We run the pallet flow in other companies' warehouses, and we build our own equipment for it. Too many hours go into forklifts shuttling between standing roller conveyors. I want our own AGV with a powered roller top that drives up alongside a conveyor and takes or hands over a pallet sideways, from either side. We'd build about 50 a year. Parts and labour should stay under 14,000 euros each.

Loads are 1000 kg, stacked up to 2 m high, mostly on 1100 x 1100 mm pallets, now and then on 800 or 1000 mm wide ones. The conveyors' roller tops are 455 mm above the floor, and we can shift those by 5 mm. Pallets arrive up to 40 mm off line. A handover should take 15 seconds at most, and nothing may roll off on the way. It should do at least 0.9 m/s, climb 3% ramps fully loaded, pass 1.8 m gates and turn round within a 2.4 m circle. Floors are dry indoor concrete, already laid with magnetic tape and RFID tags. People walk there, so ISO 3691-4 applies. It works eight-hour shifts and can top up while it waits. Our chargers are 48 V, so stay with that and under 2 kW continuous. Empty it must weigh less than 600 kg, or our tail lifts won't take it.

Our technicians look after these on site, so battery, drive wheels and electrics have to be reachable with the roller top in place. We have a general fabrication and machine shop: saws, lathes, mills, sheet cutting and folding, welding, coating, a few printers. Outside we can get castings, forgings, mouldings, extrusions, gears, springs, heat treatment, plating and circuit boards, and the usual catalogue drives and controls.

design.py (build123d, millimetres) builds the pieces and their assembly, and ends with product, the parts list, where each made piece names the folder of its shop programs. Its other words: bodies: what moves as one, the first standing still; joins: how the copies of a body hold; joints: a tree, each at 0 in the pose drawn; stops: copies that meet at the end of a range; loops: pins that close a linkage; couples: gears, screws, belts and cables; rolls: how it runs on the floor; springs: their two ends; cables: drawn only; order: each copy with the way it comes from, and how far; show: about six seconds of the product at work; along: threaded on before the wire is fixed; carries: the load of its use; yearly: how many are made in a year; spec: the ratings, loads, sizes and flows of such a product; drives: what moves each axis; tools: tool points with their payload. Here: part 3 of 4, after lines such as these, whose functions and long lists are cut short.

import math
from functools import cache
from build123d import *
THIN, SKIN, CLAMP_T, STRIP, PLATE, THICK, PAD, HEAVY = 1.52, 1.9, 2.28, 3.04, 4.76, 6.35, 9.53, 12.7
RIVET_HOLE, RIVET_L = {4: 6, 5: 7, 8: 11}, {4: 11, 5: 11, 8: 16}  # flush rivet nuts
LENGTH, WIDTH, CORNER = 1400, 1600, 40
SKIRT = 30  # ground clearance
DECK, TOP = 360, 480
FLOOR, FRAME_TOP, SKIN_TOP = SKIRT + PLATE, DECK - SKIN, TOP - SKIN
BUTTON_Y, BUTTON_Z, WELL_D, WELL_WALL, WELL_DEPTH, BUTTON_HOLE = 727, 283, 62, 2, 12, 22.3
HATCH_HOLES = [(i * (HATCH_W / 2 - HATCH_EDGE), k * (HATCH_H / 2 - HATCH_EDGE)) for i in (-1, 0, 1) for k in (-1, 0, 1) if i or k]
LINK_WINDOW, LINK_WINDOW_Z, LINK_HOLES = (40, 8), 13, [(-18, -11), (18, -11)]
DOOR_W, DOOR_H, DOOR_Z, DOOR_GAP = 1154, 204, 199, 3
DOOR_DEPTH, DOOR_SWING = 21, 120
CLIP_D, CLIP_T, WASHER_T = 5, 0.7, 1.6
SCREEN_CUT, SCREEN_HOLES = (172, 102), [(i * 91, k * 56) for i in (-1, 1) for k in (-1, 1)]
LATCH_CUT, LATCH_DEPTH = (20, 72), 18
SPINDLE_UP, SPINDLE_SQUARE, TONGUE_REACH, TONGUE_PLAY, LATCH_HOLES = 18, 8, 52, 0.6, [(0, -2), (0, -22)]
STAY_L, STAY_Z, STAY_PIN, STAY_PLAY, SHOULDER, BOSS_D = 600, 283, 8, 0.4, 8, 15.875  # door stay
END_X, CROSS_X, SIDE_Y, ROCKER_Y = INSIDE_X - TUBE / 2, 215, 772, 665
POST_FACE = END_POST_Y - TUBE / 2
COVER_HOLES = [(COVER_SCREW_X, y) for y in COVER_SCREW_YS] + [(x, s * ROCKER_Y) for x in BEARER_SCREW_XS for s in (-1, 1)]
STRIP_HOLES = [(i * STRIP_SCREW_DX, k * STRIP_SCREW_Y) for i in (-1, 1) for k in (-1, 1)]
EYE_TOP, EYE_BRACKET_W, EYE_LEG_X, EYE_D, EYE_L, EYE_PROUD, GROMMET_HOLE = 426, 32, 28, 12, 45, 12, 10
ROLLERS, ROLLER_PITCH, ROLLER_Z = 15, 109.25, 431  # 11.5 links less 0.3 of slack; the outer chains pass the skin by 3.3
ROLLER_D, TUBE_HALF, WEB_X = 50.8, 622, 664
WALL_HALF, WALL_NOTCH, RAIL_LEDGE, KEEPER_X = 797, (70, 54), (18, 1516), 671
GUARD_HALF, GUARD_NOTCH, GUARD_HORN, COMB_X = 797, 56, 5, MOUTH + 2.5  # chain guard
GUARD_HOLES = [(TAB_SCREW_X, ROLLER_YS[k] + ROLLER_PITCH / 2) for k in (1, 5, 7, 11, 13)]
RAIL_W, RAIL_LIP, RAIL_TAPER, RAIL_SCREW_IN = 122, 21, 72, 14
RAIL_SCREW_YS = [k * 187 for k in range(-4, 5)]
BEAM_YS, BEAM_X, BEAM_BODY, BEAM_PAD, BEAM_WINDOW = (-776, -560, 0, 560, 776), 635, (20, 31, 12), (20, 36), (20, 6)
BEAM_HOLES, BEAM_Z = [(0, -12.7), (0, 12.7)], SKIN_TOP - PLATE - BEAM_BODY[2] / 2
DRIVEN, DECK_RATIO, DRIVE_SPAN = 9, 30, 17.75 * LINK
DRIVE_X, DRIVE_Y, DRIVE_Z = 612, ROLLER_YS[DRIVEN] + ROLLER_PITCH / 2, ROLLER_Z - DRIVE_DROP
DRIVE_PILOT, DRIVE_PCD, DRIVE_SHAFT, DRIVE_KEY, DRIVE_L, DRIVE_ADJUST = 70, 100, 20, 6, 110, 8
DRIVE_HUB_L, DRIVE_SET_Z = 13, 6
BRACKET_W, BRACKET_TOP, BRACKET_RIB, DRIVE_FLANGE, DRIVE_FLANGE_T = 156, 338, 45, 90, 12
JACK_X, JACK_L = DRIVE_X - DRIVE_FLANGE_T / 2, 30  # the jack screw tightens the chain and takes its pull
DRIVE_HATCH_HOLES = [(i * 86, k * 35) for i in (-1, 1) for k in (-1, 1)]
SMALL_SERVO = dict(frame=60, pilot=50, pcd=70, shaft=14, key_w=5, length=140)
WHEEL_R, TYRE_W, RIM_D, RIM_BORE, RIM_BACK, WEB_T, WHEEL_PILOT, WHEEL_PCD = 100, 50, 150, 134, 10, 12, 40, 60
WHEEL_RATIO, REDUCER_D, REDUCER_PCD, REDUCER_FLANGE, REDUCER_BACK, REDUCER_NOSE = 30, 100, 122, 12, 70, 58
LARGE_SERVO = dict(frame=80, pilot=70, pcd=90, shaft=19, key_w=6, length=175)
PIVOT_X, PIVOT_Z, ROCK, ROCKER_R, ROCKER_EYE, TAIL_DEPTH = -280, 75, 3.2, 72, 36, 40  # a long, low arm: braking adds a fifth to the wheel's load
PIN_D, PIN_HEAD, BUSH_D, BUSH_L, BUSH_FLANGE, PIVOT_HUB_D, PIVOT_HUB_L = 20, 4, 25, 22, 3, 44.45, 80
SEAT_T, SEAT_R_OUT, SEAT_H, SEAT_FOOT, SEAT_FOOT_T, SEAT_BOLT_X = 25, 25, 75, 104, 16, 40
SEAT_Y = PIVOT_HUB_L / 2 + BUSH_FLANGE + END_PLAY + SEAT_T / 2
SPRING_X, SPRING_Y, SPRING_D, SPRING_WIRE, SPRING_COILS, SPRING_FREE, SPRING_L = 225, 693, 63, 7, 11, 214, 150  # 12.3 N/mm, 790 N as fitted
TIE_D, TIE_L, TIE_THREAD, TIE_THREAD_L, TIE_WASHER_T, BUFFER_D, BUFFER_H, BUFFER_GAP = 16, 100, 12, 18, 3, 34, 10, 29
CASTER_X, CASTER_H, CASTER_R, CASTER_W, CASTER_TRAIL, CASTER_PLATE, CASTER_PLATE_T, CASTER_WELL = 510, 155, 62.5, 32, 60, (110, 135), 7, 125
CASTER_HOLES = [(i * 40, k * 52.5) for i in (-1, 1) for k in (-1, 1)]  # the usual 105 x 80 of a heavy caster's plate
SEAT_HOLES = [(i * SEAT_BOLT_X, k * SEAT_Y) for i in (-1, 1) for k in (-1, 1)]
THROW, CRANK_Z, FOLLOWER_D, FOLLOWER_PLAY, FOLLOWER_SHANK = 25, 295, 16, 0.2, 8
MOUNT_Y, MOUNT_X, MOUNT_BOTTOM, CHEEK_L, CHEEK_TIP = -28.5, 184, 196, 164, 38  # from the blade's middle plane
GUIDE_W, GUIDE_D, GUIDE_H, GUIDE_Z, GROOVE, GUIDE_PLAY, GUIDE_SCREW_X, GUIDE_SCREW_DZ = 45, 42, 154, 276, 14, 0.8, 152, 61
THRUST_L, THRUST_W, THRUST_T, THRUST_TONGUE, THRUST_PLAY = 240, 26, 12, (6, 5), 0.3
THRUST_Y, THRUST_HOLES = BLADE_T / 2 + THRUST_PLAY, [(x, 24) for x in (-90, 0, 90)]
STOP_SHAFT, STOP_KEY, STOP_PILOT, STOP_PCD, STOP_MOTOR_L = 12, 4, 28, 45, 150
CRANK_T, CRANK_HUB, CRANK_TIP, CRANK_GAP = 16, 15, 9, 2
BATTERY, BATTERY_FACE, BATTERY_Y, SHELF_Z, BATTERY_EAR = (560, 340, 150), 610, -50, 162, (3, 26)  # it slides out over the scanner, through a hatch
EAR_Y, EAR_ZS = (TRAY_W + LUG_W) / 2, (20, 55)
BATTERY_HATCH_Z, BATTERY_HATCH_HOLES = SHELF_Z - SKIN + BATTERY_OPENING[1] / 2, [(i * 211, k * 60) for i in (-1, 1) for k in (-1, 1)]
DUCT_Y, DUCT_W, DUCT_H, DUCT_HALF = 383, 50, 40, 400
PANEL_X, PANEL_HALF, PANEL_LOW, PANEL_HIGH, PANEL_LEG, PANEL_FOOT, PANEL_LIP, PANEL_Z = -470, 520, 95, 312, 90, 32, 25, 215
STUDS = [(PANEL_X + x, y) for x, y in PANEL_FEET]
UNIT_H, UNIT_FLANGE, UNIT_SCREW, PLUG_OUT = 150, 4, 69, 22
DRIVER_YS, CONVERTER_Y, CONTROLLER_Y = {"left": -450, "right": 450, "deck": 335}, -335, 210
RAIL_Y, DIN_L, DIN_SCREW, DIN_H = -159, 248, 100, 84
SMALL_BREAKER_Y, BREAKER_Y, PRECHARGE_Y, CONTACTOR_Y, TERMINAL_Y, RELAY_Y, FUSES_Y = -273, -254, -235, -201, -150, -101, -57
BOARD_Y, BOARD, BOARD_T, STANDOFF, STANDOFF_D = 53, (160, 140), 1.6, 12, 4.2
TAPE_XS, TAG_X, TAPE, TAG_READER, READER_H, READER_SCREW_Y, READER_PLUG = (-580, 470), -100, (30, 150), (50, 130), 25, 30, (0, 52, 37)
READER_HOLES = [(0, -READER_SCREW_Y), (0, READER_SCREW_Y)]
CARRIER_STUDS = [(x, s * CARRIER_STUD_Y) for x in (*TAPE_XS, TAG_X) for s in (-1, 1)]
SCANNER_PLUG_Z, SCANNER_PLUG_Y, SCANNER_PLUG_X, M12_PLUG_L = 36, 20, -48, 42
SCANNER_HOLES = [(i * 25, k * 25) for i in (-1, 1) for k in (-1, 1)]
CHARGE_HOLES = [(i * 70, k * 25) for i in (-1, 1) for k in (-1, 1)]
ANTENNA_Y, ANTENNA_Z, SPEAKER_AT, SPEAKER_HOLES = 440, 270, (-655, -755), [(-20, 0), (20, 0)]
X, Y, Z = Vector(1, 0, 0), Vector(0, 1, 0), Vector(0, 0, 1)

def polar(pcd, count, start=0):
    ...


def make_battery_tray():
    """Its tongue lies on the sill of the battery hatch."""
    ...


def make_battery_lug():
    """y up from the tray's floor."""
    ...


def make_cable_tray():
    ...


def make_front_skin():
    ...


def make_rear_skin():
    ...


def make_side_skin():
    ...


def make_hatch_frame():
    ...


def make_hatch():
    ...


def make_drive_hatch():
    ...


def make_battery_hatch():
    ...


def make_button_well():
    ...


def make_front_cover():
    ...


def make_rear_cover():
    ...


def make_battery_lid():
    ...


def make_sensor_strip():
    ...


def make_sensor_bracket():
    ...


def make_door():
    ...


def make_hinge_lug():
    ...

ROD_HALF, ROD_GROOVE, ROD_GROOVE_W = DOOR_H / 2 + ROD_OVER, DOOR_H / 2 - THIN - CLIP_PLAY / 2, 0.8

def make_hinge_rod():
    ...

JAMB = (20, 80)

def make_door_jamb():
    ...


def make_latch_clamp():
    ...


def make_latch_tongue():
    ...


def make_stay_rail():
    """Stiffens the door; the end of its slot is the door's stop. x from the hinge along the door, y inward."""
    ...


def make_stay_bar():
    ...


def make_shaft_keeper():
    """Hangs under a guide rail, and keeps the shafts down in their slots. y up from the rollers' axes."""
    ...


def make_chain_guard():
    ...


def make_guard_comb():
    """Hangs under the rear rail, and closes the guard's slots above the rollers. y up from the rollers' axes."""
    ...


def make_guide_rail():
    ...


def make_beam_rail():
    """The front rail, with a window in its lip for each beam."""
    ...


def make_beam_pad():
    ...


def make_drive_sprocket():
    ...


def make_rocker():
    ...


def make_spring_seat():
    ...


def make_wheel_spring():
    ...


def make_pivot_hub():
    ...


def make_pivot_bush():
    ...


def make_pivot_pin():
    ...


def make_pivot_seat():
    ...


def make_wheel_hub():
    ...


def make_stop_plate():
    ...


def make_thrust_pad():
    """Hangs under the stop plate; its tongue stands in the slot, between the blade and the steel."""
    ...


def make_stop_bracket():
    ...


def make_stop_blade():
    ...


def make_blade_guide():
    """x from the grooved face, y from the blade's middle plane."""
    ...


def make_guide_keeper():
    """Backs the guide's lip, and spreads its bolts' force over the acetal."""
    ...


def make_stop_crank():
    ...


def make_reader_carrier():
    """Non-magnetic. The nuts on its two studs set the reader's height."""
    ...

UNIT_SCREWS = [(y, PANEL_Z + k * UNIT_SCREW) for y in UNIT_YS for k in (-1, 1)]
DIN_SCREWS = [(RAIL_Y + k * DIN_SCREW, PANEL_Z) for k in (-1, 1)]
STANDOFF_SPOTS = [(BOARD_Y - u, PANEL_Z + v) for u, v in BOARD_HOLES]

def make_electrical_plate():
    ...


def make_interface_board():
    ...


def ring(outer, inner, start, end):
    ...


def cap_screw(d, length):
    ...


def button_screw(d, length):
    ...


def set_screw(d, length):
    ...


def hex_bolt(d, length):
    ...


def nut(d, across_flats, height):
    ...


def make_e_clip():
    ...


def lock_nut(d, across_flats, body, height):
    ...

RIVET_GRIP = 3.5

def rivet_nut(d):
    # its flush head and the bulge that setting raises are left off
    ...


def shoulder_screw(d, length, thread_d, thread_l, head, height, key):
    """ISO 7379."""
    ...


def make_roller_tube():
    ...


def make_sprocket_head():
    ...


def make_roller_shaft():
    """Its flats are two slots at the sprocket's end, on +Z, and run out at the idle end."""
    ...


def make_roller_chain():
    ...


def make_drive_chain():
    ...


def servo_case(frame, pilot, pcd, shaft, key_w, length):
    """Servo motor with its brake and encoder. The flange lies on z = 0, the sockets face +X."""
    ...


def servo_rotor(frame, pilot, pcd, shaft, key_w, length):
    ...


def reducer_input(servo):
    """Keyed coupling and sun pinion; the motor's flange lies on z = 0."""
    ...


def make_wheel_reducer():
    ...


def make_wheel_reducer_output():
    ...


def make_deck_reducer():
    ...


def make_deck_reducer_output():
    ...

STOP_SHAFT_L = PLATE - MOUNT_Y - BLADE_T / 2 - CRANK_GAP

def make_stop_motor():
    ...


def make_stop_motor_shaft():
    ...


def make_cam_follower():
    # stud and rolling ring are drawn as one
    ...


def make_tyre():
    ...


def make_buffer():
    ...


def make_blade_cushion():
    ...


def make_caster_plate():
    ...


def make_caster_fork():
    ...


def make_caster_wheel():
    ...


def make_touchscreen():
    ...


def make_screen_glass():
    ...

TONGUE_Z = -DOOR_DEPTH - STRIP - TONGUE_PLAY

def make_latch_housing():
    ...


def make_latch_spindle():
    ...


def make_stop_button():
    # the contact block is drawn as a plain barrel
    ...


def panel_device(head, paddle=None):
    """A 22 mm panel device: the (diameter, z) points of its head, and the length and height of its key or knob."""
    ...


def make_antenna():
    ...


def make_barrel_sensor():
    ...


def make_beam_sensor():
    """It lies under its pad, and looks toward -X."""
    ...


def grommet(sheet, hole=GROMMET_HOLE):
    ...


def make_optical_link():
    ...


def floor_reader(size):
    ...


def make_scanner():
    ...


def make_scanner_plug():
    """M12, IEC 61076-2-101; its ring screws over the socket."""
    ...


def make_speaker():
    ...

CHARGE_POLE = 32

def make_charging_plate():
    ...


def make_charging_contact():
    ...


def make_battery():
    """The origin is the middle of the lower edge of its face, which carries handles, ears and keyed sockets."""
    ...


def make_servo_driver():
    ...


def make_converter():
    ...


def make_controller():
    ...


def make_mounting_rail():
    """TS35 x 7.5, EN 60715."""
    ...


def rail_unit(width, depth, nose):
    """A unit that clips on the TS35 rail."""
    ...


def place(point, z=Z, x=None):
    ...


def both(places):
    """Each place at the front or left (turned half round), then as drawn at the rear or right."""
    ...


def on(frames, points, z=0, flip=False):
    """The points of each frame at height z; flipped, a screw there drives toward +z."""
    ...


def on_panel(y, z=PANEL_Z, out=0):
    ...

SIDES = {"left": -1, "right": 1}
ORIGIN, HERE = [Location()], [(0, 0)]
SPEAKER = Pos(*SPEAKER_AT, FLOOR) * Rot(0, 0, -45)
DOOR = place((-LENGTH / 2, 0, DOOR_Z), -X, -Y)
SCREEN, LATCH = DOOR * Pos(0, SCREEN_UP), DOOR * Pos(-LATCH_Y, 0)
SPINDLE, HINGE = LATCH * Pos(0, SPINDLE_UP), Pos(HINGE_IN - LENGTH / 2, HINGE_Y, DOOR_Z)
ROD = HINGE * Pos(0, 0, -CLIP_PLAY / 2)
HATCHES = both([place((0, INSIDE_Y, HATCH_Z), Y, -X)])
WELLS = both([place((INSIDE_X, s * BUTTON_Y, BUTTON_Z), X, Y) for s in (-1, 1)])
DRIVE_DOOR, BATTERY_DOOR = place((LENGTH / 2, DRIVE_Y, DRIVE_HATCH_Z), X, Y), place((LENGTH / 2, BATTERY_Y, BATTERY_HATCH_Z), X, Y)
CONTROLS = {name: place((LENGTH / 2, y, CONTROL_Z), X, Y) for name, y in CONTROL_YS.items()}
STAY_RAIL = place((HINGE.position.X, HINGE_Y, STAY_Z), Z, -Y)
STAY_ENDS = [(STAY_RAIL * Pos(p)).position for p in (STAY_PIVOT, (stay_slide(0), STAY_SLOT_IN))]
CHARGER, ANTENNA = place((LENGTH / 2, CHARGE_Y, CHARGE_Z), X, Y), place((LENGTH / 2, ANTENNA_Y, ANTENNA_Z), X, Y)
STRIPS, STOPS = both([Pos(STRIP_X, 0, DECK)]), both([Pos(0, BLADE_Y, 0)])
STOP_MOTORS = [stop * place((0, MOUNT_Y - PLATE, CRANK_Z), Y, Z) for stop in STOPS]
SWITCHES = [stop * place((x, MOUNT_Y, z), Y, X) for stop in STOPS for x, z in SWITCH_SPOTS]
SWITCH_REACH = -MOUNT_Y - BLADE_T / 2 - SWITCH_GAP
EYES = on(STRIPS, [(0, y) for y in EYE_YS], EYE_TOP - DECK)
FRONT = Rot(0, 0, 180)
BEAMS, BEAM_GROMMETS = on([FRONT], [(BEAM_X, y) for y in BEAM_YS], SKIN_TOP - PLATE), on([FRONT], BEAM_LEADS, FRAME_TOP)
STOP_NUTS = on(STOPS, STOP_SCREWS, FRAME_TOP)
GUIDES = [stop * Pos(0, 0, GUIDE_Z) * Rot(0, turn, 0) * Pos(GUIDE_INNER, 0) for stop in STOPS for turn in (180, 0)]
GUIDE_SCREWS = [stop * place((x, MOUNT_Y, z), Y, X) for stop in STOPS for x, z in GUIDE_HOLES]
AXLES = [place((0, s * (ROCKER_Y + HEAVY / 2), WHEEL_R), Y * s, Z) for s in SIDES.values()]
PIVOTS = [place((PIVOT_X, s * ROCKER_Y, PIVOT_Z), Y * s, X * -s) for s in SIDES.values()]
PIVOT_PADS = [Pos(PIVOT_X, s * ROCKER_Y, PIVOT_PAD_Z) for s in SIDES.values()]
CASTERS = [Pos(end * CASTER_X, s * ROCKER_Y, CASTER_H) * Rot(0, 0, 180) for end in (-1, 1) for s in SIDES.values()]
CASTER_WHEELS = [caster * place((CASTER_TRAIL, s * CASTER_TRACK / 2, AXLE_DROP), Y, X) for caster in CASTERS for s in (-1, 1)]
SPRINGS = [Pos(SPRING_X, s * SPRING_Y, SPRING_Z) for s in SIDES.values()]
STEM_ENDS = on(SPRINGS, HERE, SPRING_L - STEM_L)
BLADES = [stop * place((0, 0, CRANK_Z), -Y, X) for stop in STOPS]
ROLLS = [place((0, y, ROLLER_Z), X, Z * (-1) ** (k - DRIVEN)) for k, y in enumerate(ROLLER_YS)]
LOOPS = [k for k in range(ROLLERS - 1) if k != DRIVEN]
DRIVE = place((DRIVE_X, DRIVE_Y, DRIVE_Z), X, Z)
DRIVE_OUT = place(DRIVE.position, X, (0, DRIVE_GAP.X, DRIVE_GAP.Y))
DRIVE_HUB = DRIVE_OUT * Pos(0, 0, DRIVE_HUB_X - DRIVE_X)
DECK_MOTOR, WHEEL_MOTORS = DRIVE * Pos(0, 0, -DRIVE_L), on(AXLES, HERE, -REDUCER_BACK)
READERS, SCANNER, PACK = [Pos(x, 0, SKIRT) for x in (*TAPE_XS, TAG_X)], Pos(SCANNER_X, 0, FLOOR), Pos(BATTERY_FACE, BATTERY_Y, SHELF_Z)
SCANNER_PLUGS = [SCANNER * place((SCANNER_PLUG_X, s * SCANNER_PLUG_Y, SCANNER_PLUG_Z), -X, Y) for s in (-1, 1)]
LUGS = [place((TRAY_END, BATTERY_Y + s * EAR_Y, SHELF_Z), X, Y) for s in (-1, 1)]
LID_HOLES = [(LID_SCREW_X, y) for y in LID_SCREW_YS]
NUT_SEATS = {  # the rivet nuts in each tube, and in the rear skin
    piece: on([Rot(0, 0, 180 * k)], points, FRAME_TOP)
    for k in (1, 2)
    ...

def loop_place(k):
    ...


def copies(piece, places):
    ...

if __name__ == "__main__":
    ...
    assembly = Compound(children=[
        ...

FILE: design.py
        Pos(0, BATTERY_Y, SHELF_Z - SKIN) * make_battery_tray(),  # Battery tray-1
        *copies(make_battery_lug(), LUGS),  # Battery lug
        *copies(make_cable_tray(), both([Pos(0, DUCT_Y, FLOOR) * Rot(0, 0, 90)])),  # Cable tray
        Pos(-LENGTH / 2, 0, 0) * make_front_skin(),  # Front skin-1
        Pos(LENGTH / 2, 0, 0) * Rot(0, 0, 180) * make_rear_skin(),  # Rear skin-1
        *copies(make_side_skin(), both([Pos(0, WIDTH / 2, 0)])),  # Side skin
        *copies(make_hatch_frame(), HATCHES),  # Hatch frame
        *copies(make_button_well(), WELLS),  # Button well
        *copies(make_hinge_lug(), [HINGE * Pos(0, 0, z) for z in (-DOOR_H / 2 - WASHER_T - PLATE, DOOR_H / 2 + 1)]),  # Hinge lug
        DOOR * Pos(POST_FACE - JAMB[0] / 2, SPINDLE_UP, -DOOR_DEPTH) * make_door_jamb(),  # Door jamb-1
        *copies(rivet_nut(5), [seat for seats in NUT_SEATS.values() for seat in seats]),  # Rivet nut
        *copies(rivet_nut(8), STOP_NUTS),  # Stop plate nut
        DRIVE_DOOR * make_drive_hatch(),  # Drive hatch-1
        *copies(button_screw(5, 12), on([DRIVE_DOOR], DRIVE_HATCH_HOLES, SKIN)),  # Drive hatch screw
        BATTERY_DOOR * make_battery_hatch(),  # Battery hatch-1
        *copies(button_screw(5, 12), on([BATTERY_DOOR], BATTERY_HATCH_HOLES, SKIN)),  # Battery hatch screw
        *copies(make_hatch(), HATCHES),  # Hatch
        *copies(button_screw(5, 8), on(HATCHES, HATCH_HOLES, SKIN)),  # Hatch screw
        *copies(make_optical_link(), HATCHES),  # Optical link
        *copies(button_screw(4, 8), on(HATCHES, LINK_HOLES, SKIN)),  # Link screw
        *copies(ring(60, BUTTON_HOLE, 0, 1), on(WELLS, HERE, -WELL_DEPTH)),  # Stop legend
        *copies(make_stop_button(), on(WELLS, HERE, 1 - WELL_DEPTH)),  # Stop button
        ANTENNA * make_antenna(),  # Antenna-1
        CONTROLS["key"] * panel_device([(0, 7), (24, 7)], (16, 14)),  # Key switch-1
        CONTROLS["reset"] * panel_device([(0, 7), (22, 7), (22, 5), (28, 5)]),  # Reset button-1
        CONTROLS["release"] * panel_device([(0, 6), (26, 6)], (22, 14)),  # Brake release-1
        CONTROLS["socket"] * panel_device([(0, 13), (24, 13), (26, 12), (26, 4)]),  # Service socket-1
        *copies(nut(22, 27, 5), on(WELLS, HERE, -WELL_DEPTH - WELL_WALL, True) + on([ANTENNA, *CONTROLS.values()], HERE, -SKIN, True)),  # Ring nut
        CHARGER * make_charging_plate(),  # Charging plate-1
        *copies(make_charging_contact(), on([CHARGER], [(-CHARGE_POLE, 0), (CHARGE_POLE, 0)])),  # Charging contact
        *copies(cap_screw(5, 10), on([CHARGER], CHARGE_HOLES, -SKIN, True)),  # Charging screw
        SPEAKER * make_speaker(),  # Speaker-1
        SCANNER * make_scanner(),  # Scanner-1
        *copies(make_scanner_plug(), SCANNER_PLUGS),  # Scanner plug
        *copies(button_screw(5, 12), on([SPEAKER], SPEAKER_HOLES, -PLATE, True) + on([SCANNER], SCANNER_HOLES, -PLATE, True)),  # Floor screw
        *copies(floor_reader(TAPE), READERS[:2]),  # Tape sensor
        READERS[2] * floor_reader(TAG_READER),  # Tag reader-1
        *copies(make_reader_carrier(), on(READERS, HERE, READER_H)),  # Reader carrier
        *copies(cap_screw(4, 10), on(READERS, READER_HOLES, READER_H + STRIP)),  # Tape screw
        *copies(nut(6, 10, 5.2), on(ORIGIN, CARRIER_STUDS, SKIRT + READER_H, True) + on(ORIGIN, CARRIER_STUDS, SKIRT + READER_H + STRIP)),  # Carrier nut
        DOOR * make_door(),  # Door-1
        STAY_RAIL * Pos(0, 0, 1 - SHOULDER) * make_stay_rail(),  # Stay rail-1
        place(STAY_ENDS[0], Z, STAY_ENDS[1] - STAY_ENDS[0]) * make_stay_bar(),  # Stay bar-1
        *copies(shoulder_screw(STAY_PIN, SHOULDER, 6, 11, 13, 5.5, 4), [place(p, -Z, X) for p in (STAY_ENDS[0], STAY_ENDS[1] - Z * SHOULDER)]),  # Stay screw
        ROD * make_hinge_rod(),  # Hinge rod-1
        HINGE * Pos(0, 0, -DOOR_H / 2 - WASHER_T) * ring(12, 6.4, 0, WASHER_T),  # Hinge washer-1
        *copies(make_e_clip(), [ROD * Pos(0, 0, z) for z in (-ROD_GROOVE, ROD_GROOVE - CLIP_T)]),  # Hinge clip
        SCREEN * make_touchscreen(),  # Touchscreen-1
        SCREEN * make_screen_glass(),  # Screen glass-1

        *copies(cap_screw(4, 6), on([SCREEN], SCREEN_HOLES, -THIN, True)),  # Screen screw
        LATCH * make_latch_housing(),  # Latch housing-1
        SPINDLE * make_latch_spindle(),  # Latch spindle-1
        LATCH * make_latch_clamp(),  # Latch clamp-1
        *copies(button_screw(4, 8), on([LATCH], LATCH_HOLES, -LATCH_DEPTH - CLAMP_T, True)),  # Latch screw
        SPINDLE * Pos(0, 0, TONGUE_Z) * make_latch_tongue(),  # Latch tongue-1
        SPINDLE * Pos(0, 0, TONGUE_Z - PLATE) * ring(15, 5.3, -1.2, 0),  # Tongue washer-1
        *copies(cap_screw(5, 10), on([SPINDLE], HERE, TONGUE_Z - PLATE - 1.2, True)),  # Tongue screw
        *copies(make_rocker(), [place((0, s * ROCKER_Y, WHEEL_R), -Y, X) for s in SIDES.values()]),  # Rocker
        *copies(make_pivot_hub(), PIVOTS),  # Pivot hub
        *copies(make_pivot_bush(), [pivot * Rot(turn, 0, 0) * Pos(0, 0, -PIVOT_HUB_L / 2) for pivot in PIVOTS for turn in (0, 180)]),  # Pivot bush
        *copies(make_pivot_seat(), [pivot * Pos(0, 0, k * SEAT_Y) for pivot in PIVOTS for k in (-1, 1)]),  # Pivot seat
        *copies(make_pivot_pin(), on(PIVOTS, HERE, -SEAT_Y - SEAT_T / 2)),  # Pivot pin
        *copies(set_screw(8, 12), [pivot * place((0, 0.04 - PIN_D / 2 - 12, k * SEAT_Y), -Y, X) for pivot in PIVOTS for k in (-1, 1)]),  # Pin screw
        *copies(cap_screw(10, 30), on(PIVOT_PADS, SEAT_HOLES, -SEAT_FOOT_T, True)),  # Seat bolt
        *copies(make_spring_seat(), SPRINGS),  # Spring seat
        *copies(make_wheel_spring(), SPRINGS),  # Wheel spring
        *copies(shoulder_screw(TIE_D, TIE_L, TIE_THREAD, TIE_THREAD_L, 24, 11, 8), on(STEM_ENDS, HERE, -TIE_L, True)),  # Spring screw
        *copies(ring(30, 17, 0, TIE_WASHER_T), on(STEM_ENDS, HERE, -TIE_L)),  # Buffer washer
        *copies(make_buffer(), [end * Pos(0, 0, z) for end in STEM_ENDS for z in (-BUFFER_H, TIE_WASHER_T - TIE_L)]),  # Buffer
        *copies(make_wheel_reducer(), AXLES),  # Wheel reducer
        *copies(make_wheel_reducer_output(), AXLES),  # Wheel reducer output
        *copies(reducer_input(LARGE_SERVO), WHEEL_MOTORS),  # Wheel reducer input
        *copies(cap_screw(8, 25), on(AXLES, polar(REDUCER_PCD, 8, 22.5), REDUCER_FLANGE)),  # Reducer screw
        *copies(servo_case(**LARGE_SERVO), WHEEL_MOTORS),  # Wheel motor
        *copies(servo_rotor(**LARGE_SERVO), WHEEL_MOTORS),  # Wheel motor rotor
        *copies(cap_screw(5, 16), on(WHEEL_MOTORS, polar(LARGE_SERVO["pcd"], 4, 45), -8, True) + on([DECK_MOTOR], polar(SMALL_SERVO["pcd"], 4, 45), -8, True)),  # Motor screw
        *copies(make_wheel_hub(), on(AXLES, HERE, REDUCER_NOSE)),  # Wheel hub
        *copies(make_tyre(), on(AXLES, HERE, REDUCER_NOSE)),  # Tyre
        *copies(cap_screw(8, 25), on(AXLES, polar(WHEEL_PCD, 6), REDUCER_NOSE + WEB_T)),  # Wheel screw
        *copies(make_caster_plate(), CASTERS),  # Caster plate
        *copies(make_caster_fork(), CASTERS),  # Caster fork
        *copies(make_caster_wheel(), CASTER_WHEELS),  # Caster wheel
        *copies(cap_screw(10, 20), on(CASTERS, CASTER_HOLES, -CASTER_PLATE_T, True)),  # Caster screw
        Pos(PANEL_X, 0, 0) * make_electrical_plate(),  # Electrical plate-1
        *copies(lock_nut(6, 10, 5.2, 7), on(ORIGIN, STUDS, FLOOR + SKIN)),  # Lock nut
        *copies(rivet_nut(4), [on_panel(y, z) for y, z in UNIT_SCREWS + DIN_SCREWS]),  # Plate nut
        *copies(make_servo_driver(), [on_panel(y) for y in DRIVER_YS.values()]),  # Servo driver
        on_panel(CONVERTER_Y) * make_converter(),  # Converter-1
        on_panel(CONTROLLER_Y) * make_controller(),  # Controller-1
        *copies(cap_screw(4, 12), [on_panel(y, z, UNIT_FLANGE) for y, z in UNIT_SCREWS]),  # Unit screw
        on_panel(RAIL_Y) * make_mounting_rail(),  # Mounting rail-1
        *copies(button_screw(4, 10), [on_panel(y, z, 1) for y, z in DIN_SCREWS]),  # Mounting rail screw
        on_panel(BREAKER_Y) * rail_unit(18, 60, 18),  # Breaker-1
        on_panel(SMALL_BREAKER_Y) * rail_unit(18, 60, 18),  # Control breaker-1
        on_panel(PRECHARGE_Y) * rail_unit(18, 70, 16),  # Precharge relay-1
        on_panel(CONTACTOR_Y) * rail_unit(45, 70, 16),  # Contactor-1
        on_panel(TERMINAL_Y) * rail_unit(50, 60, 4),  # Terminal block-1
        on_panel(RELAY_Y) * rail_unit(45, 95, 18),  # Safety relay-1
        on_panel(FUSES_Y) * rail_unit(40, 60, 12),  # Fuse block-1
        *copies(ring(STANDOFF_D, 3, 0, STANDOFF), [on_panel(y, z, -SKIN) for y, z in STANDOFF_SPOTS]),  # Standoff
        on_panel(BOARD_Y, out=STANDOFF - SKIN) * make_interface_board(),  # Interface board-1
        *copies(cap_screw(3, 6), [on_panel(y, z, STANDOFF - SKIN + BOARD_T) for y, z in STANDOFF_SPOTS]),  # Board screw
        PACK * make_battery(),  # Battery-1
        *copies(cap_screw(6, 10), on(LUGS, [(0, z) for z in EAR_ZS], BATTERY_EAR[0])),  # Battery screw
        Pos(JACK_X, DRIVE_Y, DRIVE_Z + DRIVE_FLANGE / 2 + JACK_L) * set_screw(8, JACK_L),  # Jack screw-1
        DRIVE * make_deck_reducer(),  # Deck reducer-1
        DRIVE_OUT * make_deck_reducer_output(),  # Deck reducer output-1
        DECK_MOTOR * reducer_input(SMALL_SERVO),  # Deck reducer input-1
        *copies(ring(12, 6.4, 0, WASHER_T), on([DRIVE], polar(DRIVE_PCD, 4, 45), PLATE)),  # Tension washer
        *copies(hex_bolt(6, 16), on([DRIVE], polar(DRIVE_PCD, 4, 45), PLATE + WASHER_T)),  # Tension screw
        DECK_MOTOR * servo_case(**SMALL_SERVO),  # Deck motor-1
        DECK_MOTOR * servo_rotor(**SMALL_SERVO),  # Deck motor rotor-1
        DRIVE_HUB * make_drive_sprocket(),  # Drive sprocket-1
        DRIVE_HUB * place((DRIVE_SHAFT / 2 + 2.5 + 8, 0, DRIVE_SET_Z), X, Y) * set_screw(5, 8),  # Sprocket screw-1
        *copies(make_stop_plate(), on(STOPS, HERE, FRAME_TOP)),  # Stop plate
        *copies(make_stop_bracket(), STOPS),  # Stop bracket
        *copies(make_blade_guide(), GUIDES),  # Blade guide
        *copies(make_guide_keeper(), [guide * place((0, MOUNT_Y + GUIDE_D, 0), Y, X) for guide in GUIDES]),  # Guide keeper
        *copies(cap_screw(8, 70), on(GUIDE_SCREWS, HERE, GUIDE_D + PAD)),  # Guide screw
        *copies(ring(16, 8.4, 0, WASHER_T), on(GUIDE_SCREWS, HERE, -PLATE, True)),  # Guide washer
        *copies(lock_nut(8, 13, 6.8, 9.5), on(GUIDE_SCREWS, HERE, -PLATE - WASHER_T, True)),  # Guide nut
        *copies(make_thrust_pad(), on(STOPS, HERE, FRAME_TOP)),  # Thrust pad
        *copies(button_screw(5, 16), on(STOPS, THRUST_HOLES, FRAME_TOP - THRUST_T, True)),  # Thrust pad screw
        *copies(make_stop_motor(), STOP_MOTORS),  # Stop motor
        *copies(make_stop_motor_shaft(), STOP_MOTORS),  # Stop motor shaft
        *copies(button_screw(5, 12), on(STOP_MOTORS, polar(STOP_PCD, 4, 45), PLATE)),  # Stop motor screw
        *copies(make_stop_crank(), on(STOP_MOTORS, HERE, STOP_SHAFT_L)),  # Stop crank
        *copies(set_screw(4, 6), [motor * place((STOP_SHAFT / 2 + 1.5 + 6, 0, STOP_SHAFT_L - CRANK_T / 2), X, Y) for motor in STOP_MOTORS]),  # Crank screw
        *copies(make_cam_follower(), on(STOP_MOTORS, [(-THROW, 0)], STOP_SHAFT_L)),  # Cam follower
        *copies(make_stop_blade(), BLADES),  # Stop blade
        *copies(make_blade_cushion(), BLADES),  # Blade cushion
        *copies(make_barrel_sensor(), on(SWITCHES, HERE, SWITCH_REACH)),  # Blade switch
        *copies(button_screw(8, 20), on(STOP_NUTS, HERE, PLATE)),  # Stop plate screw
        FRONT * Pos(0, 0, FRAME_TOP) * make_front_cover(),  # Front cover-1
        *copies(grommet(SKIN), BEAM_GROMMETS),  # Cover grommet
        Pos(0, 0, FRAME_TOP) * make_rear_cover(),  # Rear cover-1
        Pos(0, 0, FRAME_TOP) * make_battery_lid(),  # Battery lid-1
        Pos(0, 0, DECK) * make_chain_guard(),  # Chain guard-1
        *copies(button_screw(5, 12), both(on(ORIGIN, COVER_HOLES + LID_HOLES, DECK)) + on([FRONT * Pos(0, 0, DECK), Pos(0, 0, DECK + THIN)], GUARD_HOLES)),  # Cover screw
        *copies(make_sensor_strip(), STRIPS),  # Sensor strip
        *copies(make_sensor_bracket(), on(EYES, HERE, DECK + STRIP - EYE_TOP)),  # Sensor bracket
        *copies(grommet(STRIP), on(EYES, HERE, DECK - EYE_TOP)),  # Grommet
        *copies(make_barrel_sensor(), on(EYES, HERE, EYE_PROUD)),  # Load sensor
        *copies(nut(EYE_D, 18, 6), SWITCHES + EYES),  # Sensor nut
        *copies(button_screw(5, 16), on(STRIPS, STRIP_HOLES, STRIP)),  # Strip screw
        *copies(make_roller_tube(), ROLLS),  # Roller tube
        *copies(make_sprocket_head(), on(ROLLS, HERE, TUBE_HALF)),  # Sprocket head
        *copies(make_roller_shaft(), ROLLS),  # Roller shaft
        *copies(make_roller_chain(), [loop_place(k) for k in LOOPS]),  # Roller chain
        loop_place(DRIVEN) * make_drive_chain(),  # Drive chain-1
        FRONT * Pos(LENGTH / 2, 0, TOP) * make_beam_rail(),  # Beam rail-1
        *copies(make_beam_pad(), BEAMS),  # Beam pad
        *copies(make_beam_sensor(), BEAMS),  # Beam sensor
        *copies(button_screw(3, 16), on(BEAMS, BEAM_HOLES, -BEAM_BODY[2], True)),  # Beam screw
        Pos(LENGTH / 2, 0, TOP) * make_guide_rail(),  # Guide rail-1
        place((COMB_X, 0, ROLLER_Z), X, Y) * make_guard_comb(),  # Guard comb-1
        *copies(make_shaft_keeper(), both([place((KEEPER_X, 0, ROLLER_Z), X, Y)])),  # Shaft keeper
        *copies(cap_screw(5, 8), both([Pos(LENGTH / 2 - RAIL_SCREW_IN, y, TOP) for y in RAIL_SCREW_YS])),  # Rail screw
    ])


# ---------------------------------------------------------------- pieces

GREEN, STEEL = "#b2b898 paint", "mild steel S235"


def made(material, finish, *names):
    return {name: {"folder": name.lower().replace(" ", "_"), "material": material, "finish": finish} for name in names}


def bought(what, finish, grams=None, threads=(), material=None):
    extras = {"grams": grams, "threads": list(threads), "material": material}
    return {"bought": what, "finish": finish, **{word: value for word, value in extras.items() if value}}


def thread(d, points, start, end, male=False, pitch=None):
    pitch = pitch or {3: 0.5, 4: 0.7, 5: 0.8, 6: 1, 8: 1.25, 12: 1.75}[d]
    return [{"male": male, "d": d, "pitch": pitch, "from": [x, y, start], "to": [x, y, end]} for x, y in points]


WHEEL_SERVO = "servo motor 48 V 750 W 3000 rpm 2.4 Nm, frame 80, with 24 V 4 Nm brake and encoder, IP65"
DECK_SERVO = "servo motor 48 V 400 W 3000 rpm 1.27 Nm, frame 60, with 24 V brake and encoder, IP65"
WHEEL_GEAR = "planetary wheel reducer 30:1, flange output, 5 kN radial"
DECK_GEAR = "planetary reducer 30:1, frame 90, keyed 20 mm shaft"
STOP_GEAR = "planetary gear motor 24 V 30 W 15 rpm 13 Nm, keyed 12 mm shaft"
CASTER = "twin-wheel swivel caster 2 x 125 x 32, trail 60, polyurethane on cast iron, 750 kg"
ROLLER = "conveyor roller 50.8 x 2.5, chrome-plated drawn steel, hardened double sprocket 06B 17 teeth, 17 shaft with milled slots and flats"
FLUSH_LATCH = "flush push-button cabinet latch with quarter-turn detent"
HMI = "touchscreen 7 inch 24 V 6 W, with brass inserts"
CHARGE_PAD = "charging contact plate 2-pole 60 V 50 A, with brass inserts"
BARREL = thread(EYE_D, HERE, 0, 9 - EYE_L, True, 1)
M22 = thread(22, HERE, 0, -14, True, 1.5)
SCANNER_SOCKETS = [{"male": True, "d": 12, "pitch": 1, "from": [SCANNER_PLUG_X, y, SCANNER_PLUG_Z], "to": [SCANNER_PLUG_X + 8, y, SCANNER_PLUG_Z]} for y in (-SCANNER_PLUG_Y, SCANNER_PLUG_Y)]
BLACK, ZINC = "blackened steel", "zinc steel"

PIECES = {
    **made("structural steel S355", GREEN, "Post", "Side post", "Side tube", "End tube", "Cross tube", "Bearer", "Pivot post", "Caster post", "Spring post", "Tray post"),
    **made("structural steel S355", GREEN, "Roller wall", "Rocker", "Stop blade", "Drive bracket", "Stop plate"),
    **made(STEEL, GREEN, "Base plate", "Pivot pad", "Caster pad", "Lifting pad", "Gusset", "Cover tab", "Battery lug", "Jack bridge", "Rail ledge", "Stay boss", "Stay rail"),
    **made(STEEL, GREEN, "Hatch frame", "Button well", "Hinge lug", "Door jamb", "Sensor strip", "Sensor bracket", "Scanner brow", "Stop bracket", "Pivot hub", "Spring seat", "Spring guide"),
    **made("steel DC01", GREEN, "Front skin", "Rear skin", "Side skin", "Hatch", "Drive hatch", "Battery hatch", "Door", "Front cover", "Rear cover", "Battery lid"),
    **made("steel DC01", GREEN, "Battery tray", "Cable tray", "Scanner hood", "Chain case"),
    **made("steel DC01", "black paint", "Chain guard"),
    **made(STEEL, ZINC, "Latch tongue", "Pivot seat", "Guide keeper", "Stay bar"),
    **made("galvanised steel DX51D", ZINC, "Electrical plate", "Latch clamp"),
    **made("stainless steel 304", "stainless steel", "Guide rail", "Beam rail", "Beam pad", "Guard comb", "Shaft keeper", "Reader carrier", "Hinge rod"),
    **made("steel C45", BLACK, "Drive sprocket", "Stop crank", "Wheel hub"),
    **made("alloy steel 42CrMo4", BLACK, "Pivot pin"),
    **made("spring steel", "black paint", "Wheel spring"),
    **made("phosphor bronze", "phosphor bronze", "Pivot bush"),
    **made("acetal (POM)", "black plastic", "Blade guide", "Thrust pad"),
    **made("FR4", "green plastic", "Interface board"),
    # Screws from M5 up go in with medium threadlocker, unless they have a lock nut
    **{name: bought(what, BLACK) for name, what in {
        "Hatch screw": "ISO7380 M5x8", "Link screw": "ISO7380 M4x8", "Rail screw": "ISO4762 M5x8", "Strip screw": "ISO7380 M5x16",
        "Cover screw": "ISO7380 M5x12", "Stop plate screw": "ISO7380 M8x20", "Pin screw": "ISO4026 M8x12", "Sprocket screw": "ISO4026 M5x8",
        "Crank screw": "ISO4026 M4x6", "Seat bolt": "ISO4762 M10x30", "Reducer screw": "ISO4762 M8x25", "Wheel screw": "ISO4762 M8x25",
        "Motor screw": "ISO4762 M5x16", "Drive hatch screw": "ISO7380 M5x12", "Battery hatch screw": "ISO7380 M5x12",
        "Jack screw": "ISO4026 M8x30", "Hinge clip": "DIN6799 5"}.items()},
    **{name: bought(what, ZINC) for name, what in {
        "Charging screw": "ISO4762 M5x10", "Floor screw": "ISO7380 M5x12", "Tape screw": "ISO4762 M4x10", "Screen screw": "ISO4762 M4x6",
        "Latch screw": "ISO7380 M4x8", "Tongue screw": "ISO4762 M5x10", "Caster screw": "ISO4762 M10x20", "Stud": "STUD M6x16",
        "Unit screw": "ISO4762 M4x12", "Mounting rail screw": "ISO7380 M4x10", "Board screw": "ISO4762 M3x6", "Lock nut": "ISO7040 M6",
        "Battery screw": "ISO4762 M6x10", "Tension screw": "ISO4017 M6x16", "Tension washer": "ISO7089 M6", "Guide screw": "ISO4762 M8x70",
        "Stop motor screw": "ISO7380 M5x12", "Standoff": "STANDOFF M3x12", "Sensor nut": "ISO4035 M12x1", "Buffer washer": "ISO7089 M16",
        "Carrier stud": "STUD M6x40", "Carrier nut": "ISO4032 M6", "Guide washer": "ISO7089 M8", "Thrust pad screw": "ISO7380 M5x16", "Beam screw": "ISO7380 M3x16"}.items()},
    "Stay screw": bought("shoulder screw 8 x 8, M6", BLACK, 11, thread(6, HERE, -SHOULDER, -SHOULDER - 11, True)),
    "Spring screw": bought("shoulder screw 16 x 100, M12", BLACK, 205, thread(TIE_THREAD, HERE, -TIE_L, -TIE_L - TIE_THREAD_L, True)),
    "Hinge washer": bought("NYLON M6", "white plastic"),
    "Tongue washer": bought("large washer DIN 9021 M5", ZINC, 1.5),
    "Roller tube": bought(ROLLER, "chrome", 4000),
    "Sprocket head": bought(ROLLER, ZINC, 330),
    "Roller shaft": bought(ROLLER, ZINC, 2400),
    "Rivet nut": bought("flush rivet nut M5", ZINC, 1.5, thread(5, HERE, -RIVET_GRIP, -RIVET_L[5])),
    "Stop plate nut": bought("flush rivet nut M8", ZINC, 5, thread(8, HERE, -RIVET_GRIP, -RIVET_L[8])),
    "Plate nut": bought("flush rivet nut M4", ZINC, 1, thread(4, HERE, -RIVET_GRIP, -RIVET_L[4])),
    "Guide nut": bought("full-height lock nut M8 to ISO 7040, class 8", ZINC, 6, thread(8, HERE, 0, 9.5)),
    "Ring nut": bought("panel nut M22x1.5", "black plastic", 3, thread(22, HERE, 0, 5, pitch=1.5)),
    "Grommet": bought("rubber grommet for a 10 mm hole in 3 mm sheet", "black rubber", 1, material="rubber"),
    "Cover grommet": bought("slit rubber grommet for a 10 mm hole in 2 mm sheet", "black rubber", 1, material="rubber"),
    "Hood grommet": bought("slit rubber grommet for a 20 mm hole in 2 mm sheet", "black rubber", 2, material="rubber"),
    "Blade cushion": bought("cellular polyurethane buffer strip 32 x 20, 210 long", "#4a4c40 rubber", 55, material="foam"),
    "Buffer": bought("rubber buffer ring 34 x 16 x 10", "black rubber", 9, material="rubber"),
    "Roller chain": bought("roller chain 06B-1, pitch 9.525, 381 mm long", BLACK, 155),
    "Drive chain": bought("roller chain 06B-1, pitch 9.525, 609.6 mm long", BLACK, 250),
    "Cam follower": bought("cam follower CF6, 16 mm", "steel", 19, thread(6, HERE, -FOLLOWER_SHANK, -16, True)),
    "Tyre": bought("antistatic press-on polyurethane tyre 200 x 50 x 150 on a steel band, 93 Shore A, 700 kg", "#3a3028 plastic", 1500),
    "Caster plate": bought(CASTER, ZINC, 900),
    "Caster fork": bought(CASTER, ZINC, 1300),
    "Caster wheel": bought(CASTER, "#a03020 plastic", 1100),
    "Wheel motor": bought(WHEEL_SERVO, "black paint", 2700),
    "Wheel motor rotor": bought(WHEEL_SERVO, "steel", 900),
    "Deck motor": bought(DECK_SERVO, "black paint", 1400),
    "Deck motor rotor": bought(DECK_SERVO, "steel", 450),
    "Wheel reducer": bought(WHEEL_GEAR, "steel", 3200, thread(5, polar(LARGE_SERVO["pcd"], 4, 45), -REDUCER_BACK, 12 - REDUCER_BACK)),
    "Wheel reducer output": bought(WHEEL_GEAR, "steel", 2200, thread(8, polar(WHEEL_PCD, 6), REDUCER_NOSE, REDUCER_NOSE - 16)),
    "Wheel reducer input": bought(WHEEL_GEAR, "steel", 250),
    "Deck reducer": bought(DECK_GEAR, "aluminium", 2100, thread(6, polar(DRIVE_PCD, 4, 45), 0, -12) + thread(5, polar(SMALL_SERVO["pcd"], 4, 45), -DRIVE_L, 12 - DRIVE_L)),
    "Deck reducer output": bought(DECK_GEAR, "steel", 1000),
    "Deck reducer input": bought(DECK_GEAR, "steel", 250),
    "Stop motor": bought(STOP_GEAR, "dark grey paint", 1200, thread(5, polar(STOP_PCD, 4, 45), 0, -9)),
    "Stop motor shaft": bought(STOP_GEAR, "steel", 130),
    "Latch housing": bought(FLUSH_LATCH, "#7d8280 paint", 110, thread(4, LATCH_HOLES, -LATCH_DEPTH, 9 - LATCH_DEPTH), "zinc"),
    "Latch spindle": bought(FLUSH_LATCH, "chrome", 25, thread(5, HERE, TONGUE_Z - PLATE + 0.2, TONGUE_Z - PLATE + 12), "zinc"),
    "Touchscreen": bought(HMI, "#5c6066 plastic", 550, thread(4, SCREEN_HOLES, 0, 6)),
    "Screen glass": bought(HMI, "#16365a plastic", 55),
    "Stop button": bought("emergency stop button 22 mm, mushroom 40, three NC contacts 24 V 3 A", "#cc2010 plastic", 60, M22),
    "Stop legend": bought("emergency stop legend disc 60 mm", "#d8b010 plastic", 3),
    "Antenna": bought("Wi-Fi puck antenna", "black plastic", 45, M22),
    "Key switch": bought("key switch 22 mm, off and on, 48 V 1 A", "chrome", 55, M22),
    "Reset button": bought("push button 22 mm, blue, one NO contact 24 V 3 A", "#2050b0 plastic", 30, M22),
    "Brake release": bought("key selector switch 22 mm with spring return, one NO and two NC contacts 24 V 3 A", "black plastic", 60, M22),
    "Service socket": bought("panel socket 22 mm with cap, 2-pole 24 V 5 A", "black plastic", 25, M22),
    "Charging plate": bought(CHARGE_PAD, "black plastic", 180, thread(5, CHARGE_HOLES, 0, 9)),
    "Charging contact": bought(CHARGE_PAD, "copper", 75),
    "Speaker": bought("voice alarm speaker 24 V 5 W", "black plastic", 250, thread(5, SPEAKER_HOLES, 0, 10)),
    "Scanner": bought("safety laser scanner 24 V 6 W, 275 degrees, with switched protective and warning fields", "#d8b010 plastic", 800, thread(5, SCANNER_HOLES, 0, 10) + SCANNER_SOCKETS),
    "Scanner plug": bought("moulded M12 cable plug, 8-pole", "black plastic", 15, thread(12, HERE, 0, -7, pitch=1)),
    "Tape sensor": bought("magnetic tape guide sensor 24 V 2 W", "black plastic", 200, thread(4, READER_HOLES, READER_H, READER_H - 9)),
    "Tag reader": bought("RFID floor tag reader 24 V 2 W", "black plastic", 220, thread(4, READER_HOLES, READER_H, READER_H - 9)),
    "Optical link": bought("optical data link 8 bit 24 V 2 W", "black plastic", 80, thread(4, LINK_HOLES, 0, -9)),
    "Load sensor": bought("diffuse photoelectric sensor M12 24 V", "nickel", 25, BARREL),
    "Beam sensor": bought("laser time-of-flight sensor 24 V 0.7 W, range 1.5 m, PNP", "black plastic", 20),
    "Blade switch": bought("inductive proximity switch M12 24 V, range 4 mm", "nickel", 25, BARREL),
    "Battery": bought("LiFePO4 battery pack 48 V 80 Ah 150 A with protection board, fuse, thermistor and hand-charge socket", "#2a4a80 paint", 40000),
    "Servo driver": bought("servo driver 48 V 30 A, 60 A peak, 24 V logic supply, CANopen, safe torque off", "black paint", 550),
    "Converter": bought("DC converter 48 V to 24 V 20 A with remote on", "aluminium", 800),
    "Controller": bought("vehicle controller 24 V 10 W with CAN, I/O and Wi-Fi", "dark grey paint", 700),
    "Mounting rail": bought("mounting rail TS35 x 7.5", ZINC, 60),
    "Breaker": bought("isolating DC circuit breaker 1-pole 63 A", "white plastic", 130),
    "Control breaker": bought("DC circuit breaker 1-pole 16 A", "white plastic", 120),
    "Precharge relay": bought("precharge relay 48 V with 22 ohm 25 W resistor, coil 24 V", "grey plastic", 110),
    "Contactor": bought("DC contactor 48 V 100 A with mirror contact, coil 24 V", "dark grey plastic", 450),
    "Terminal block": bought("power distribution block 2-pole 100 A with three 30 A branch fuses", "grey plastic", 220),
    "Fuse block": bought("fused distribution block 2-pole 24 V 30 A with three 1 A, one 2 A and one 3 A blade fuse", "grey plastic", 110),
    "Safety relay": bought("configurable two-channel safety relay 24 V with four paths of two force-guided 6 A contacts, delayed outputs, speed inputs and monitored reset", "#d8b010 plastic", 350),
}
PIECES["Sensor bracket"]["threads"] = thread(EYE_D, HERE, EYE_TOP - DECK - STRIP, EYE_TOP - DECK - 2 * STRIP, pitch=1)

# ---------------------------------------------------------------- bodies and joints


def named(piece, *numbers):
    return [f"{piece}-{n}" for n in numbers]


def batch(piece, size, k=1):
    """The k-th batch of so many copies."""
    return named(piece, *range(size * (k - 1) + 1, size * k + 1))


def each(k, *pieces):
    return [f"{piece}-{k}" for piece in pieces]


def joint(name, on_body, frame, kind="hinge", **more):
    """A joint about or along the z axis of the frame; it moves the body of its own name."""
    return {"name": name, "type": kind, "on": on_body, "moves": name, "at": list(frame.position), "axis": list(frame.z_axis.direction), **more}


BODIES = {
    "frame": ["Base plate-1"],
    "door": [*each(1, "Door", "Stay rail", "Hinge rod", "Touchscreen", "Screen glass", "Latch housing", "Latch clamp"), *batch("Hinge clip", 2), *batch("Screen screw", 4), *batch("Latch screw", 2)],  # the rod is free to turn in door and lugs alike
    "door stay": ["Stay bar-1", "Stay screw-2"],
    "latch": each(1, "Latch spindle", "Latch tongue", "Tongue washer", "Tongue screw"),
    "deck drive": each(1, "Deck reducer output", "Drive sprocket", "Sprocket screw"),
    "deck rotor": each(1, "Deck motor rotor", "Deck reducer input"),
}
JOINTS = [
    joint("door", "frame", HINGE * Rot(180, 0, 0), range=[0, DOOR_SWING], after={"latch": 90}, holds_by=["Latch tongue-1", "Door jamb-1"]),
    joint("door stay", "frame", Pos(STAY_ENDS[0])),
    joint("latch", "door", SPINDLE * Rot(180, 0, 0), range=[0, 90], holds_by=["Latch spindle-1", "Latch housing-1"]),
    joint("deck drive", "frame", DRIVE),
    joint("deck rotor", "frame", DRIVE),
]
COUPLES = [{"follows": "deck rotor", "drive": "deck drive", "ratio": DECK_RATIO, "between": ["Deck reducer input-1", "Deck reducer output-1"], "unit": True}]
DRIVES = [{"joint": "deck drive", "by": ["Deck motor-1", "Deck motor rotor-1"], "rated": 34, "peak": 100, "speed": 600, "brake": True}]  # its driver limits it to 45 N m: 1.74 kN in the chain, which may carry 1.8
END_STOPS = [{"joint": "door", "at": 0, "between": ["Door-1", "Door jamb-1"]}, {"joint": "door", "at": DOOR_SWING, "between": ["Stay rail-1", "Stay screw-2"]}]
PIN_LOOPS = [{"between": ["door", "door stay"], "type": "slot", "at": list(STAY_ENDS[1]), "axis": [0, 0, 1], "along": [0, 1, 0]}]
WHEELS, WHEEL_SPRINGS = [], []

for k, side in enumerate(SIDES, 1):
    rocker, wheel, rotor, crank, blade = (f"{side} {what}" for what in ("rocker", "wheel", "rotor", "stop crank", "stop blade"))
    axle, stop_motor = place(AXLES[k - 1].position, Y), STOP_MOTORS[k - 1]
    BODIES[rocker] = [*each(k, "Rocker", "Pivot hub", "Spring seat", "Wheel reducer", "Wheel motor"), *batch("Pivot bush", 2, k), *batch("Reducer screw", 8, k), *batch("Motor screw", 4, k)]
    BODIES[wheel] = [*each(k, "Wheel reducer output", "Wheel hub", "Tyre"), *batch("Wheel screw", 6, k)]
    BODIES[rotor] = each(k, "Wheel motor rotor", "Wheel reducer input")
    BODIES[crank] = each(k, "Stop motor shaft", "Stop crank", "Crank screw", "Cam follower")
    BODIES[blade] = each(k, "Stop blade", "Blade cushion")
    JOINTS += [
        joint(rocker, "frame", place(PIVOTS[k - 1].position, Y), range=[-ROCK, ROCK], holds_by="load"),  # the floor lifts it against its spring
        joint(wheel, rocker, axle),
        joint(rotor, rocker, axle),
        joint(crank, "frame", stop_motor),
        joint(blade, "frame", STOPS[k - 1] * Pos(0, 0, CRANK_Z), "slide", range=[0, 2 * THROW]),
    ]
    END_STOPS += [{"joint": rocker, "at": at, "between": [f"Spring seat-{k}", buffer]} for at, buffer in zip((-ROCK, ROCK), batch("Buffer", 2, k))]
    WHEEL_SPRINGS.append({"copy": f"Wheel spring-{k}", "from": [rocker, list(SPRINGS[k - 1].position)], "to": ["frame", list(SPRINGS[k - 1].position + Z * SPRING_L)]})
    COUPLES.append({"follows": rotor, "drive": wheel, "ratio": WHEEL_RATIO, "between": each(k, "Wheel reducer input", "Wheel reducer output"), "unit": True})
    PIN_LOOPS.append({"between": [blade, crank], "type": "slot", "at": list((STOPS[k - 1] * Pos(0, 0, CRANK_Z - THROW)).position), "axis": [0, 1, 0], "along": [1, 0, 0]})
    DRIVES += [
        {"joint": wheel, "by": each(k, "Wheel motor", "Wheel motor rotor"), "rated": 65, "peak": 190, "speed": 600, "brake": True},
        {"joint": crank, "by": each(k, "Stop motor", "Stop motor shaft"), "rated": 13, "peak": 32, "speed": 90},
    ]
    WHEELS.append([wheel, f"Tyre-{k}"])

for k, caster in enumerate(CASTERS, 1):
    BODIES[f"caster {k} swivel"] = each(k, "Caster fork")
    JOINTS.append(joint(f"caster {k} swivel", "frame", caster))
    for n in (2 * k - 1, 2 * k):
        BODIES[f"caster wheel {n}"] = each(n, "Caster wheel")
        JOINTS.append(joint(f"caster wheel {n}", f"caster {k} swivel", CASTER_WHEELS[n - 1]))
        WHEELS.append([f"caster wheel {n}", f"Caster wheel-{n}"])

for k in range(ROLLERS):
    BODIES[f"roller {k + 1}"] = each(k + 1, "Roller tube", "Sprocket head")
    JOINTS.append(joint(f"roller {k + 1}", "frame", ROLLS[k]))

for k in (DRIVEN, DRIVEN + 1):
    COUPLES.append({"follows": f"roller {k + 1}", "drive": "deck drive", "between": [f"Sprocket head-{k + 1}", "Drive sprocket-1"], "belt": "Drive chain-1"})
for k in sorted(LOOPS, key=lambda k: abs(k - DRIVEN)):
    follower, leader = (k + 1, k + 2) if k < DRIVEN else (k + 2, k + 1)
    COUPLES.append({"follows": f"roller {follower}", "drive": f"roller {leader}", "between": named("Sprocket head", follower, leader), "belt": f"Roller chain-{LOOPS.index(k) + 1}"})

# ---------------------------------------------------------------- joins: MIG welds, stitched on sheet; TIG on stainless steel


def joined(how, piece, others):
    return [[piece, other, how] for other in others]


SWITCHGEAR = each(1, "Breaker", "Control breaker", "Precharge relay", "Contactor", "Terminal block", "Safety relay", "Fuse block")
PRESSED_STUDS = batch("Stud", len(STUDS)) + batch("Carrier stud", len(CARRIER_STUDS))
JOINS = [
    *joined("weld", "Base plate-1", [*batch("Post", 10), *batch("Side post", 4), *batch("Tray post", 4), *batch("Cable tray", 2), *each(1, "Drive bracket", "Scanner hood", "Front skin", "Rear skin"), *batch("Side skin", 2)]),
    *joined("weld", "Battery tray-1", [*batch("Tray post", 4), *batch("Battery lug", 2), "Rear skin-1"]),
    *joined("weld", "Post-2", ["Door jamb-1"]),
    *joined("weld", "Post-1", batch("Hinge lug", 2)),
    *joined("snap", "Mounting rail-1", SWITCHGEAR),
    *joined("weld", "Cross tube-1", batch("Pivot post", 2) + named("Post", 9, 10)),
    *joined("weld", "Chain case-1", ["Drive bracket-1", "End tube-2", "Rear skin-1"]), ["Jack bridge-1", "Drive bracket-1", "weld"],
    *joined("weld", "Scanner hood-1", ["Rear skin-1", "Scanner brow-1"]),
    ["Stay boss-1", "End tube-1", "weld"], ["Stay rail-1", "Door-1", "weld"],
    *joined("weld", "Guide rail-1", ["Guard comb-1", "Shaft keeper-2"]), *joined("weld", "Beam rail-1", [*batch("Beam pad", len(BEAMS)), "Shaft keeper-1"]),
    *joined("press", "Base plate-1", PRESSED_STUDS),
    *joined("press", "Electrical plate-1", batch("Standoff", 6)),
    *joined("crimp", "Electrical plate-1", batch("Plate nut", 12)),
    *[[piece, f"Rivet nut-{n}", "crimp"] for n, piece in enumerate((piece for piece, seats in NUT_SEATS.items() for _ in seats), 1)],
    *[[f"Cross tube-{1 + (seat.position.X > 0)}", f"Stop plate nut-{n}", "crimp"] for n, seat in enumerate(STOP_NUTS, 1)],
]
for k, end in enumerate(("Front skin-1", "Rear skin-1"), 1):
    JOINS += [
        *joined("weld", f"End tube-{k}", [*batch("Post", 2, 2 * k - 1), *batch("Side tube", 2), *batch("Bearer", 2, k), *batch("Cover tab", 5, k), end, f"Roller wall-{k}"]),
        *joined("weld", f"Cross tube-{k}", [*batch("Post", 2, 2 * k), *batch("Side tube", 2), *batch("Bearer", 2, k)]),
        *joined("weld", f"Side tube-{k}", [*batch("Side post", 2, k), f"Side skin-{k}"]),
        *joined("weld", end, [*batch("Button well", 2, k), *batch("Side skin", 2), *each(k, "Rail ledge", "Roller wall")]),  # the skins' butt seams are ground flush
        [f"Hatch frame-{k}", f"Side skin-{k}", "weld"],
        *joined("weld", f"Pivot pad-{k}", [f"Pivot post-{k}", f"Post-{k + 8}", f"Side post-{k + 1}"]),
        *joined("weld", f"Spring post-{k}", [f"Spring guide-{k}", "Cross tube-2"]),
        *joined("weld", f"Rocker-{k}", each(k, "Pivot hub", "Spring seat")),
        *joined("press", f"Pivot hub-{k}", batch("Pivot bush", 2, k)),  # the room between the bushes is packed with grease
        [f"Buffer-{2 * k - 1}", f"Spring guide-{k}", "glue"], [f"Buffer-{2 * k}", f"Spring screw-{k}", "press"],
        [f"Tyre-{k}", f"Wheel hub-{k}", "press"],
        [f"Stop plate-{k}", f"Stop bracket-{k}", "weld"], [f"Blade cushion-{k}", f"Stop blade-{k}", "glue"],
        *joined("weld", f"Sensor strip-{k}", batch("Sensor bracket", 4, k)),
    ]
for k, (bearer, side_tube) in enumerate(zip(named("Bearer", 2, 1, 3, 4), named("Side tube", 1, 2, 1, 2)), 1):
    JOINS += [
        *joined("weld", f"Caster post-{k}", [f"Caster pad-{k}", bearer]),
        *joined("weld", f"Gusset-{k}", [f"Caster post-{k}", side_tube]),
        *joined("weld", f"Gusset-{k + 4}", [f"Caster post-{k}", bearer]),
        *joined("weld", f"Lifting pad-{k}", [bearer, side_tube]),
    ]

# ---------------------------------------------------------------- order of assembly


def put(names, *moves):
    """A step; the moves lead from the place outward."""
    step = {"put": [names] if isinstance(names, str) else list(names)}
    if len(moves) == 1:
        return {**step, "from": list(moves[0].normalized()), "travel": moves[0].length}
    return {**step, "path": [list(move) for move in moves]} if moves else step


def group(name, steps, *moves):
    return [{"group": name, "steps": steps}, put("@" + name, *moves)]


UP, DOWN = Z * 500, Z * -400


def rocker_steps(k, out):
    pin_way = out * -200
    return [
        put(f"Rocker-{k}"), put(f"Pivot hub-{k}", out * 100), put(f"Spring seat-{k}", Z * 60), put(f"Wheel spring-{k}", Z * 60),
        put(f"Pivot bush-{2 * k - 1}", out * -60), put(f"Pivot bush-{2 * k}", out * 60),
        put(each(k, "Wheel reducer", "Wheel reducer output", "Wheel reducer input"), out * 150), put(batch("Reducer screw", 8, k), out * 90),
        put(each(k, "Wheel motor", "Wheel motor rotor"), out * -60), put(batch("Motor screw", 4, k), out * -220),
        *group(f"wheel {k}", [put(f"Wheel hub-{k}"), put(f"Tyre-{k}", out * 80)], out * 60), put(batch("Wheel screw", 6, k), out * 80),
        *group(f"pivot {k}", [put(f"Pivot pin-{k}"), put(f"Pivot seat-{2 * k - 1}", out * 200), put(f"Pin screw-{2 * k - 1}", Z * -40)], pin_way * 2),
        put(f"Pivot seat-{2 * k}", out * 100), put(f"Pin screw-{2 * k}", Z * -120),
    ]


def stop_steps(k, out):
    return [
        put(f"Stop plate-{k}"), put(f"Stop bracket-{k}", Z * -40),
        put(each(k, "Stop motor", "Stop motor shaft"), out * -250), put(batch("Stop motor screw", 4, k), out * 120),
        put(f"Stop crank-{k}", out * 120), put(f"Crank screw-{k}", Z * 25, out * 120),
        put(batch("Blade guide", 2, k), out * 120), put(batch("Guide keeper", 2, k), out * 80), put(batch("Guide screw", 4, k), out * 130),
        put(batch("Guide washer", 4, k), out * -250), put(batch("Guide nut", 4, k), out * -250),
        put(batch("Blade switch", 2, k), out * -250), put(batch("Sensor nut", 2, k), out * 120),
        put(f"Stop blade-{k}", Z * 250), put(f"Blade cushion-{k}", out * -60), put(f"Cam follower-{k}", out * 100),
        put(f"Thrust pad-{k}", Z * -10, out * 80), put(batch("Thrust pad screw", 3, k), Z * -220),
    ]


ORDER = [
    put("Base plate-1"), put(PRESSED_STUDS, Z * -50),
    put([*batch("Post", 10), *batch("Side post", 4), *batch("Tray post", 4), *batch("Cable tray", 2), "Drive bracket-1"], UP),
    *group("hood", [put("Scanner hood-1"), put("Scanner brow-1", Z * -150)], UP),
    put("Battery tray-1", UP), put(batch("Battery lug", 2), UP), put("Chain case-1", UP), put("Jack bridge-1", UP),
    put(batch("Pivot pad", 2), UP), put(batch("Pivot post", 2), UP),
    put(batch("Side tube", 2), UP), put(batch("Cross tube", 2), UP), put(batch("End tube", 2), UP), put(batch("Bearer", 4), UP),
    put(batch("Lifting pad", 4) + batch("Cover tab", 10), UP), put(batch("Roller wall", 2), UP), put([*batch("Hinge lug", 2), "Door jamb-1", "Stay boss-1"], X * -60),
]
for k in range(1, 5):
    ORDER += group(f"caster mount {k}", [put(f"Caster pad-{k}"), put(f"Caster post-{k}", Z * 40)], DOWN)
for k in (1, 2):
    ORDER += group(f"spring mount {k}", [put(f"Spring guide-{k}"), put(f"Spring post-{k}", Z * 40)], DOWN)
ORDER += [put(batch("Gusset", 4), X * -40), put(batch("Gusset", 4, 2), Z * -40)]
for k, (skin, end) in enumerate((("Front skin-1", -X), ("Rear skin-1", X)), 1):
    ORDER += group(f"end {k}", [put(skin), put([*batch("Button well", 2, k), f"Rail ledge-{k}"], end * -120)], end * 150)
for k, out in enumerate((-Y, Y), 1):
    ORDER += group(f"side {k}", [put(f"Side skin-{k}"), put(f"Hatch frame-{k}", out * -60)], out * 80)
RIVET_NUTS = batch("Rivet nut", sum(map(len, NUT_SEATS.values())))
ORDER += [  # after the frame is coated
    put(RIVET_NUTS[:-8] + batch("Stop plate nut", 8), UP), put(RIVET_NUTS[-8:], X * 40), put(batch("Hood grommet", 2), X * 200),
    put("Speaker-1", Vector(49, 40, 0), Y * 260, UP),
    *group("scanner", [put("Scanner-1"), put(batch("Scanner plug", 2), X * -40)], Z * 7, X * 200), put(batch("Floor screw", 6), Z * -60),
]
for k, end in enumerate((-X, X), 1):
    ORDER += [put(batch("Stop legend", 2, k), end * 60), put(batch("Stop button", 2, k), end * 100)]
    for n, side in zip((2 * k - 1, 2 * k), (-1, 1)):
        ORDER.append(put(f"Ring nut-{n}", end * -80, Z.cross(end) * (-side * 180), UP))
ORDER += [
    put(each(1, "Antenna", "Key switch", "Reset button", "Brake release", "Service socket"), X * 80), put(named("Ring nut", 5, 6, 7, 8, 9), X * -100, UP),
    put(["Charging plate-1", *batch("Charging contact", 2)], X * 60), put(batch("Charging screw", 4), X * -100, UP),
    put(batch("Carrier nut", 6), Z * 30, Y * 330, X * 30, UP),
]
for k, reader in enumerate(("Tape sensor-1", "Tape sensor-2", "Tag reader-1"), 1):
    ORDER += group(f"reader {k}", [put(reader), put(f"Reader carrier-{k}", Z * 30), put(batch("Tape screw", 2, k), Z * 30)], Z * 60, Y * 300, UP)
ORDER.append(put(batch("Carrier nut", 6, 2), Z * 30, Y * 330, X * 30, UP))
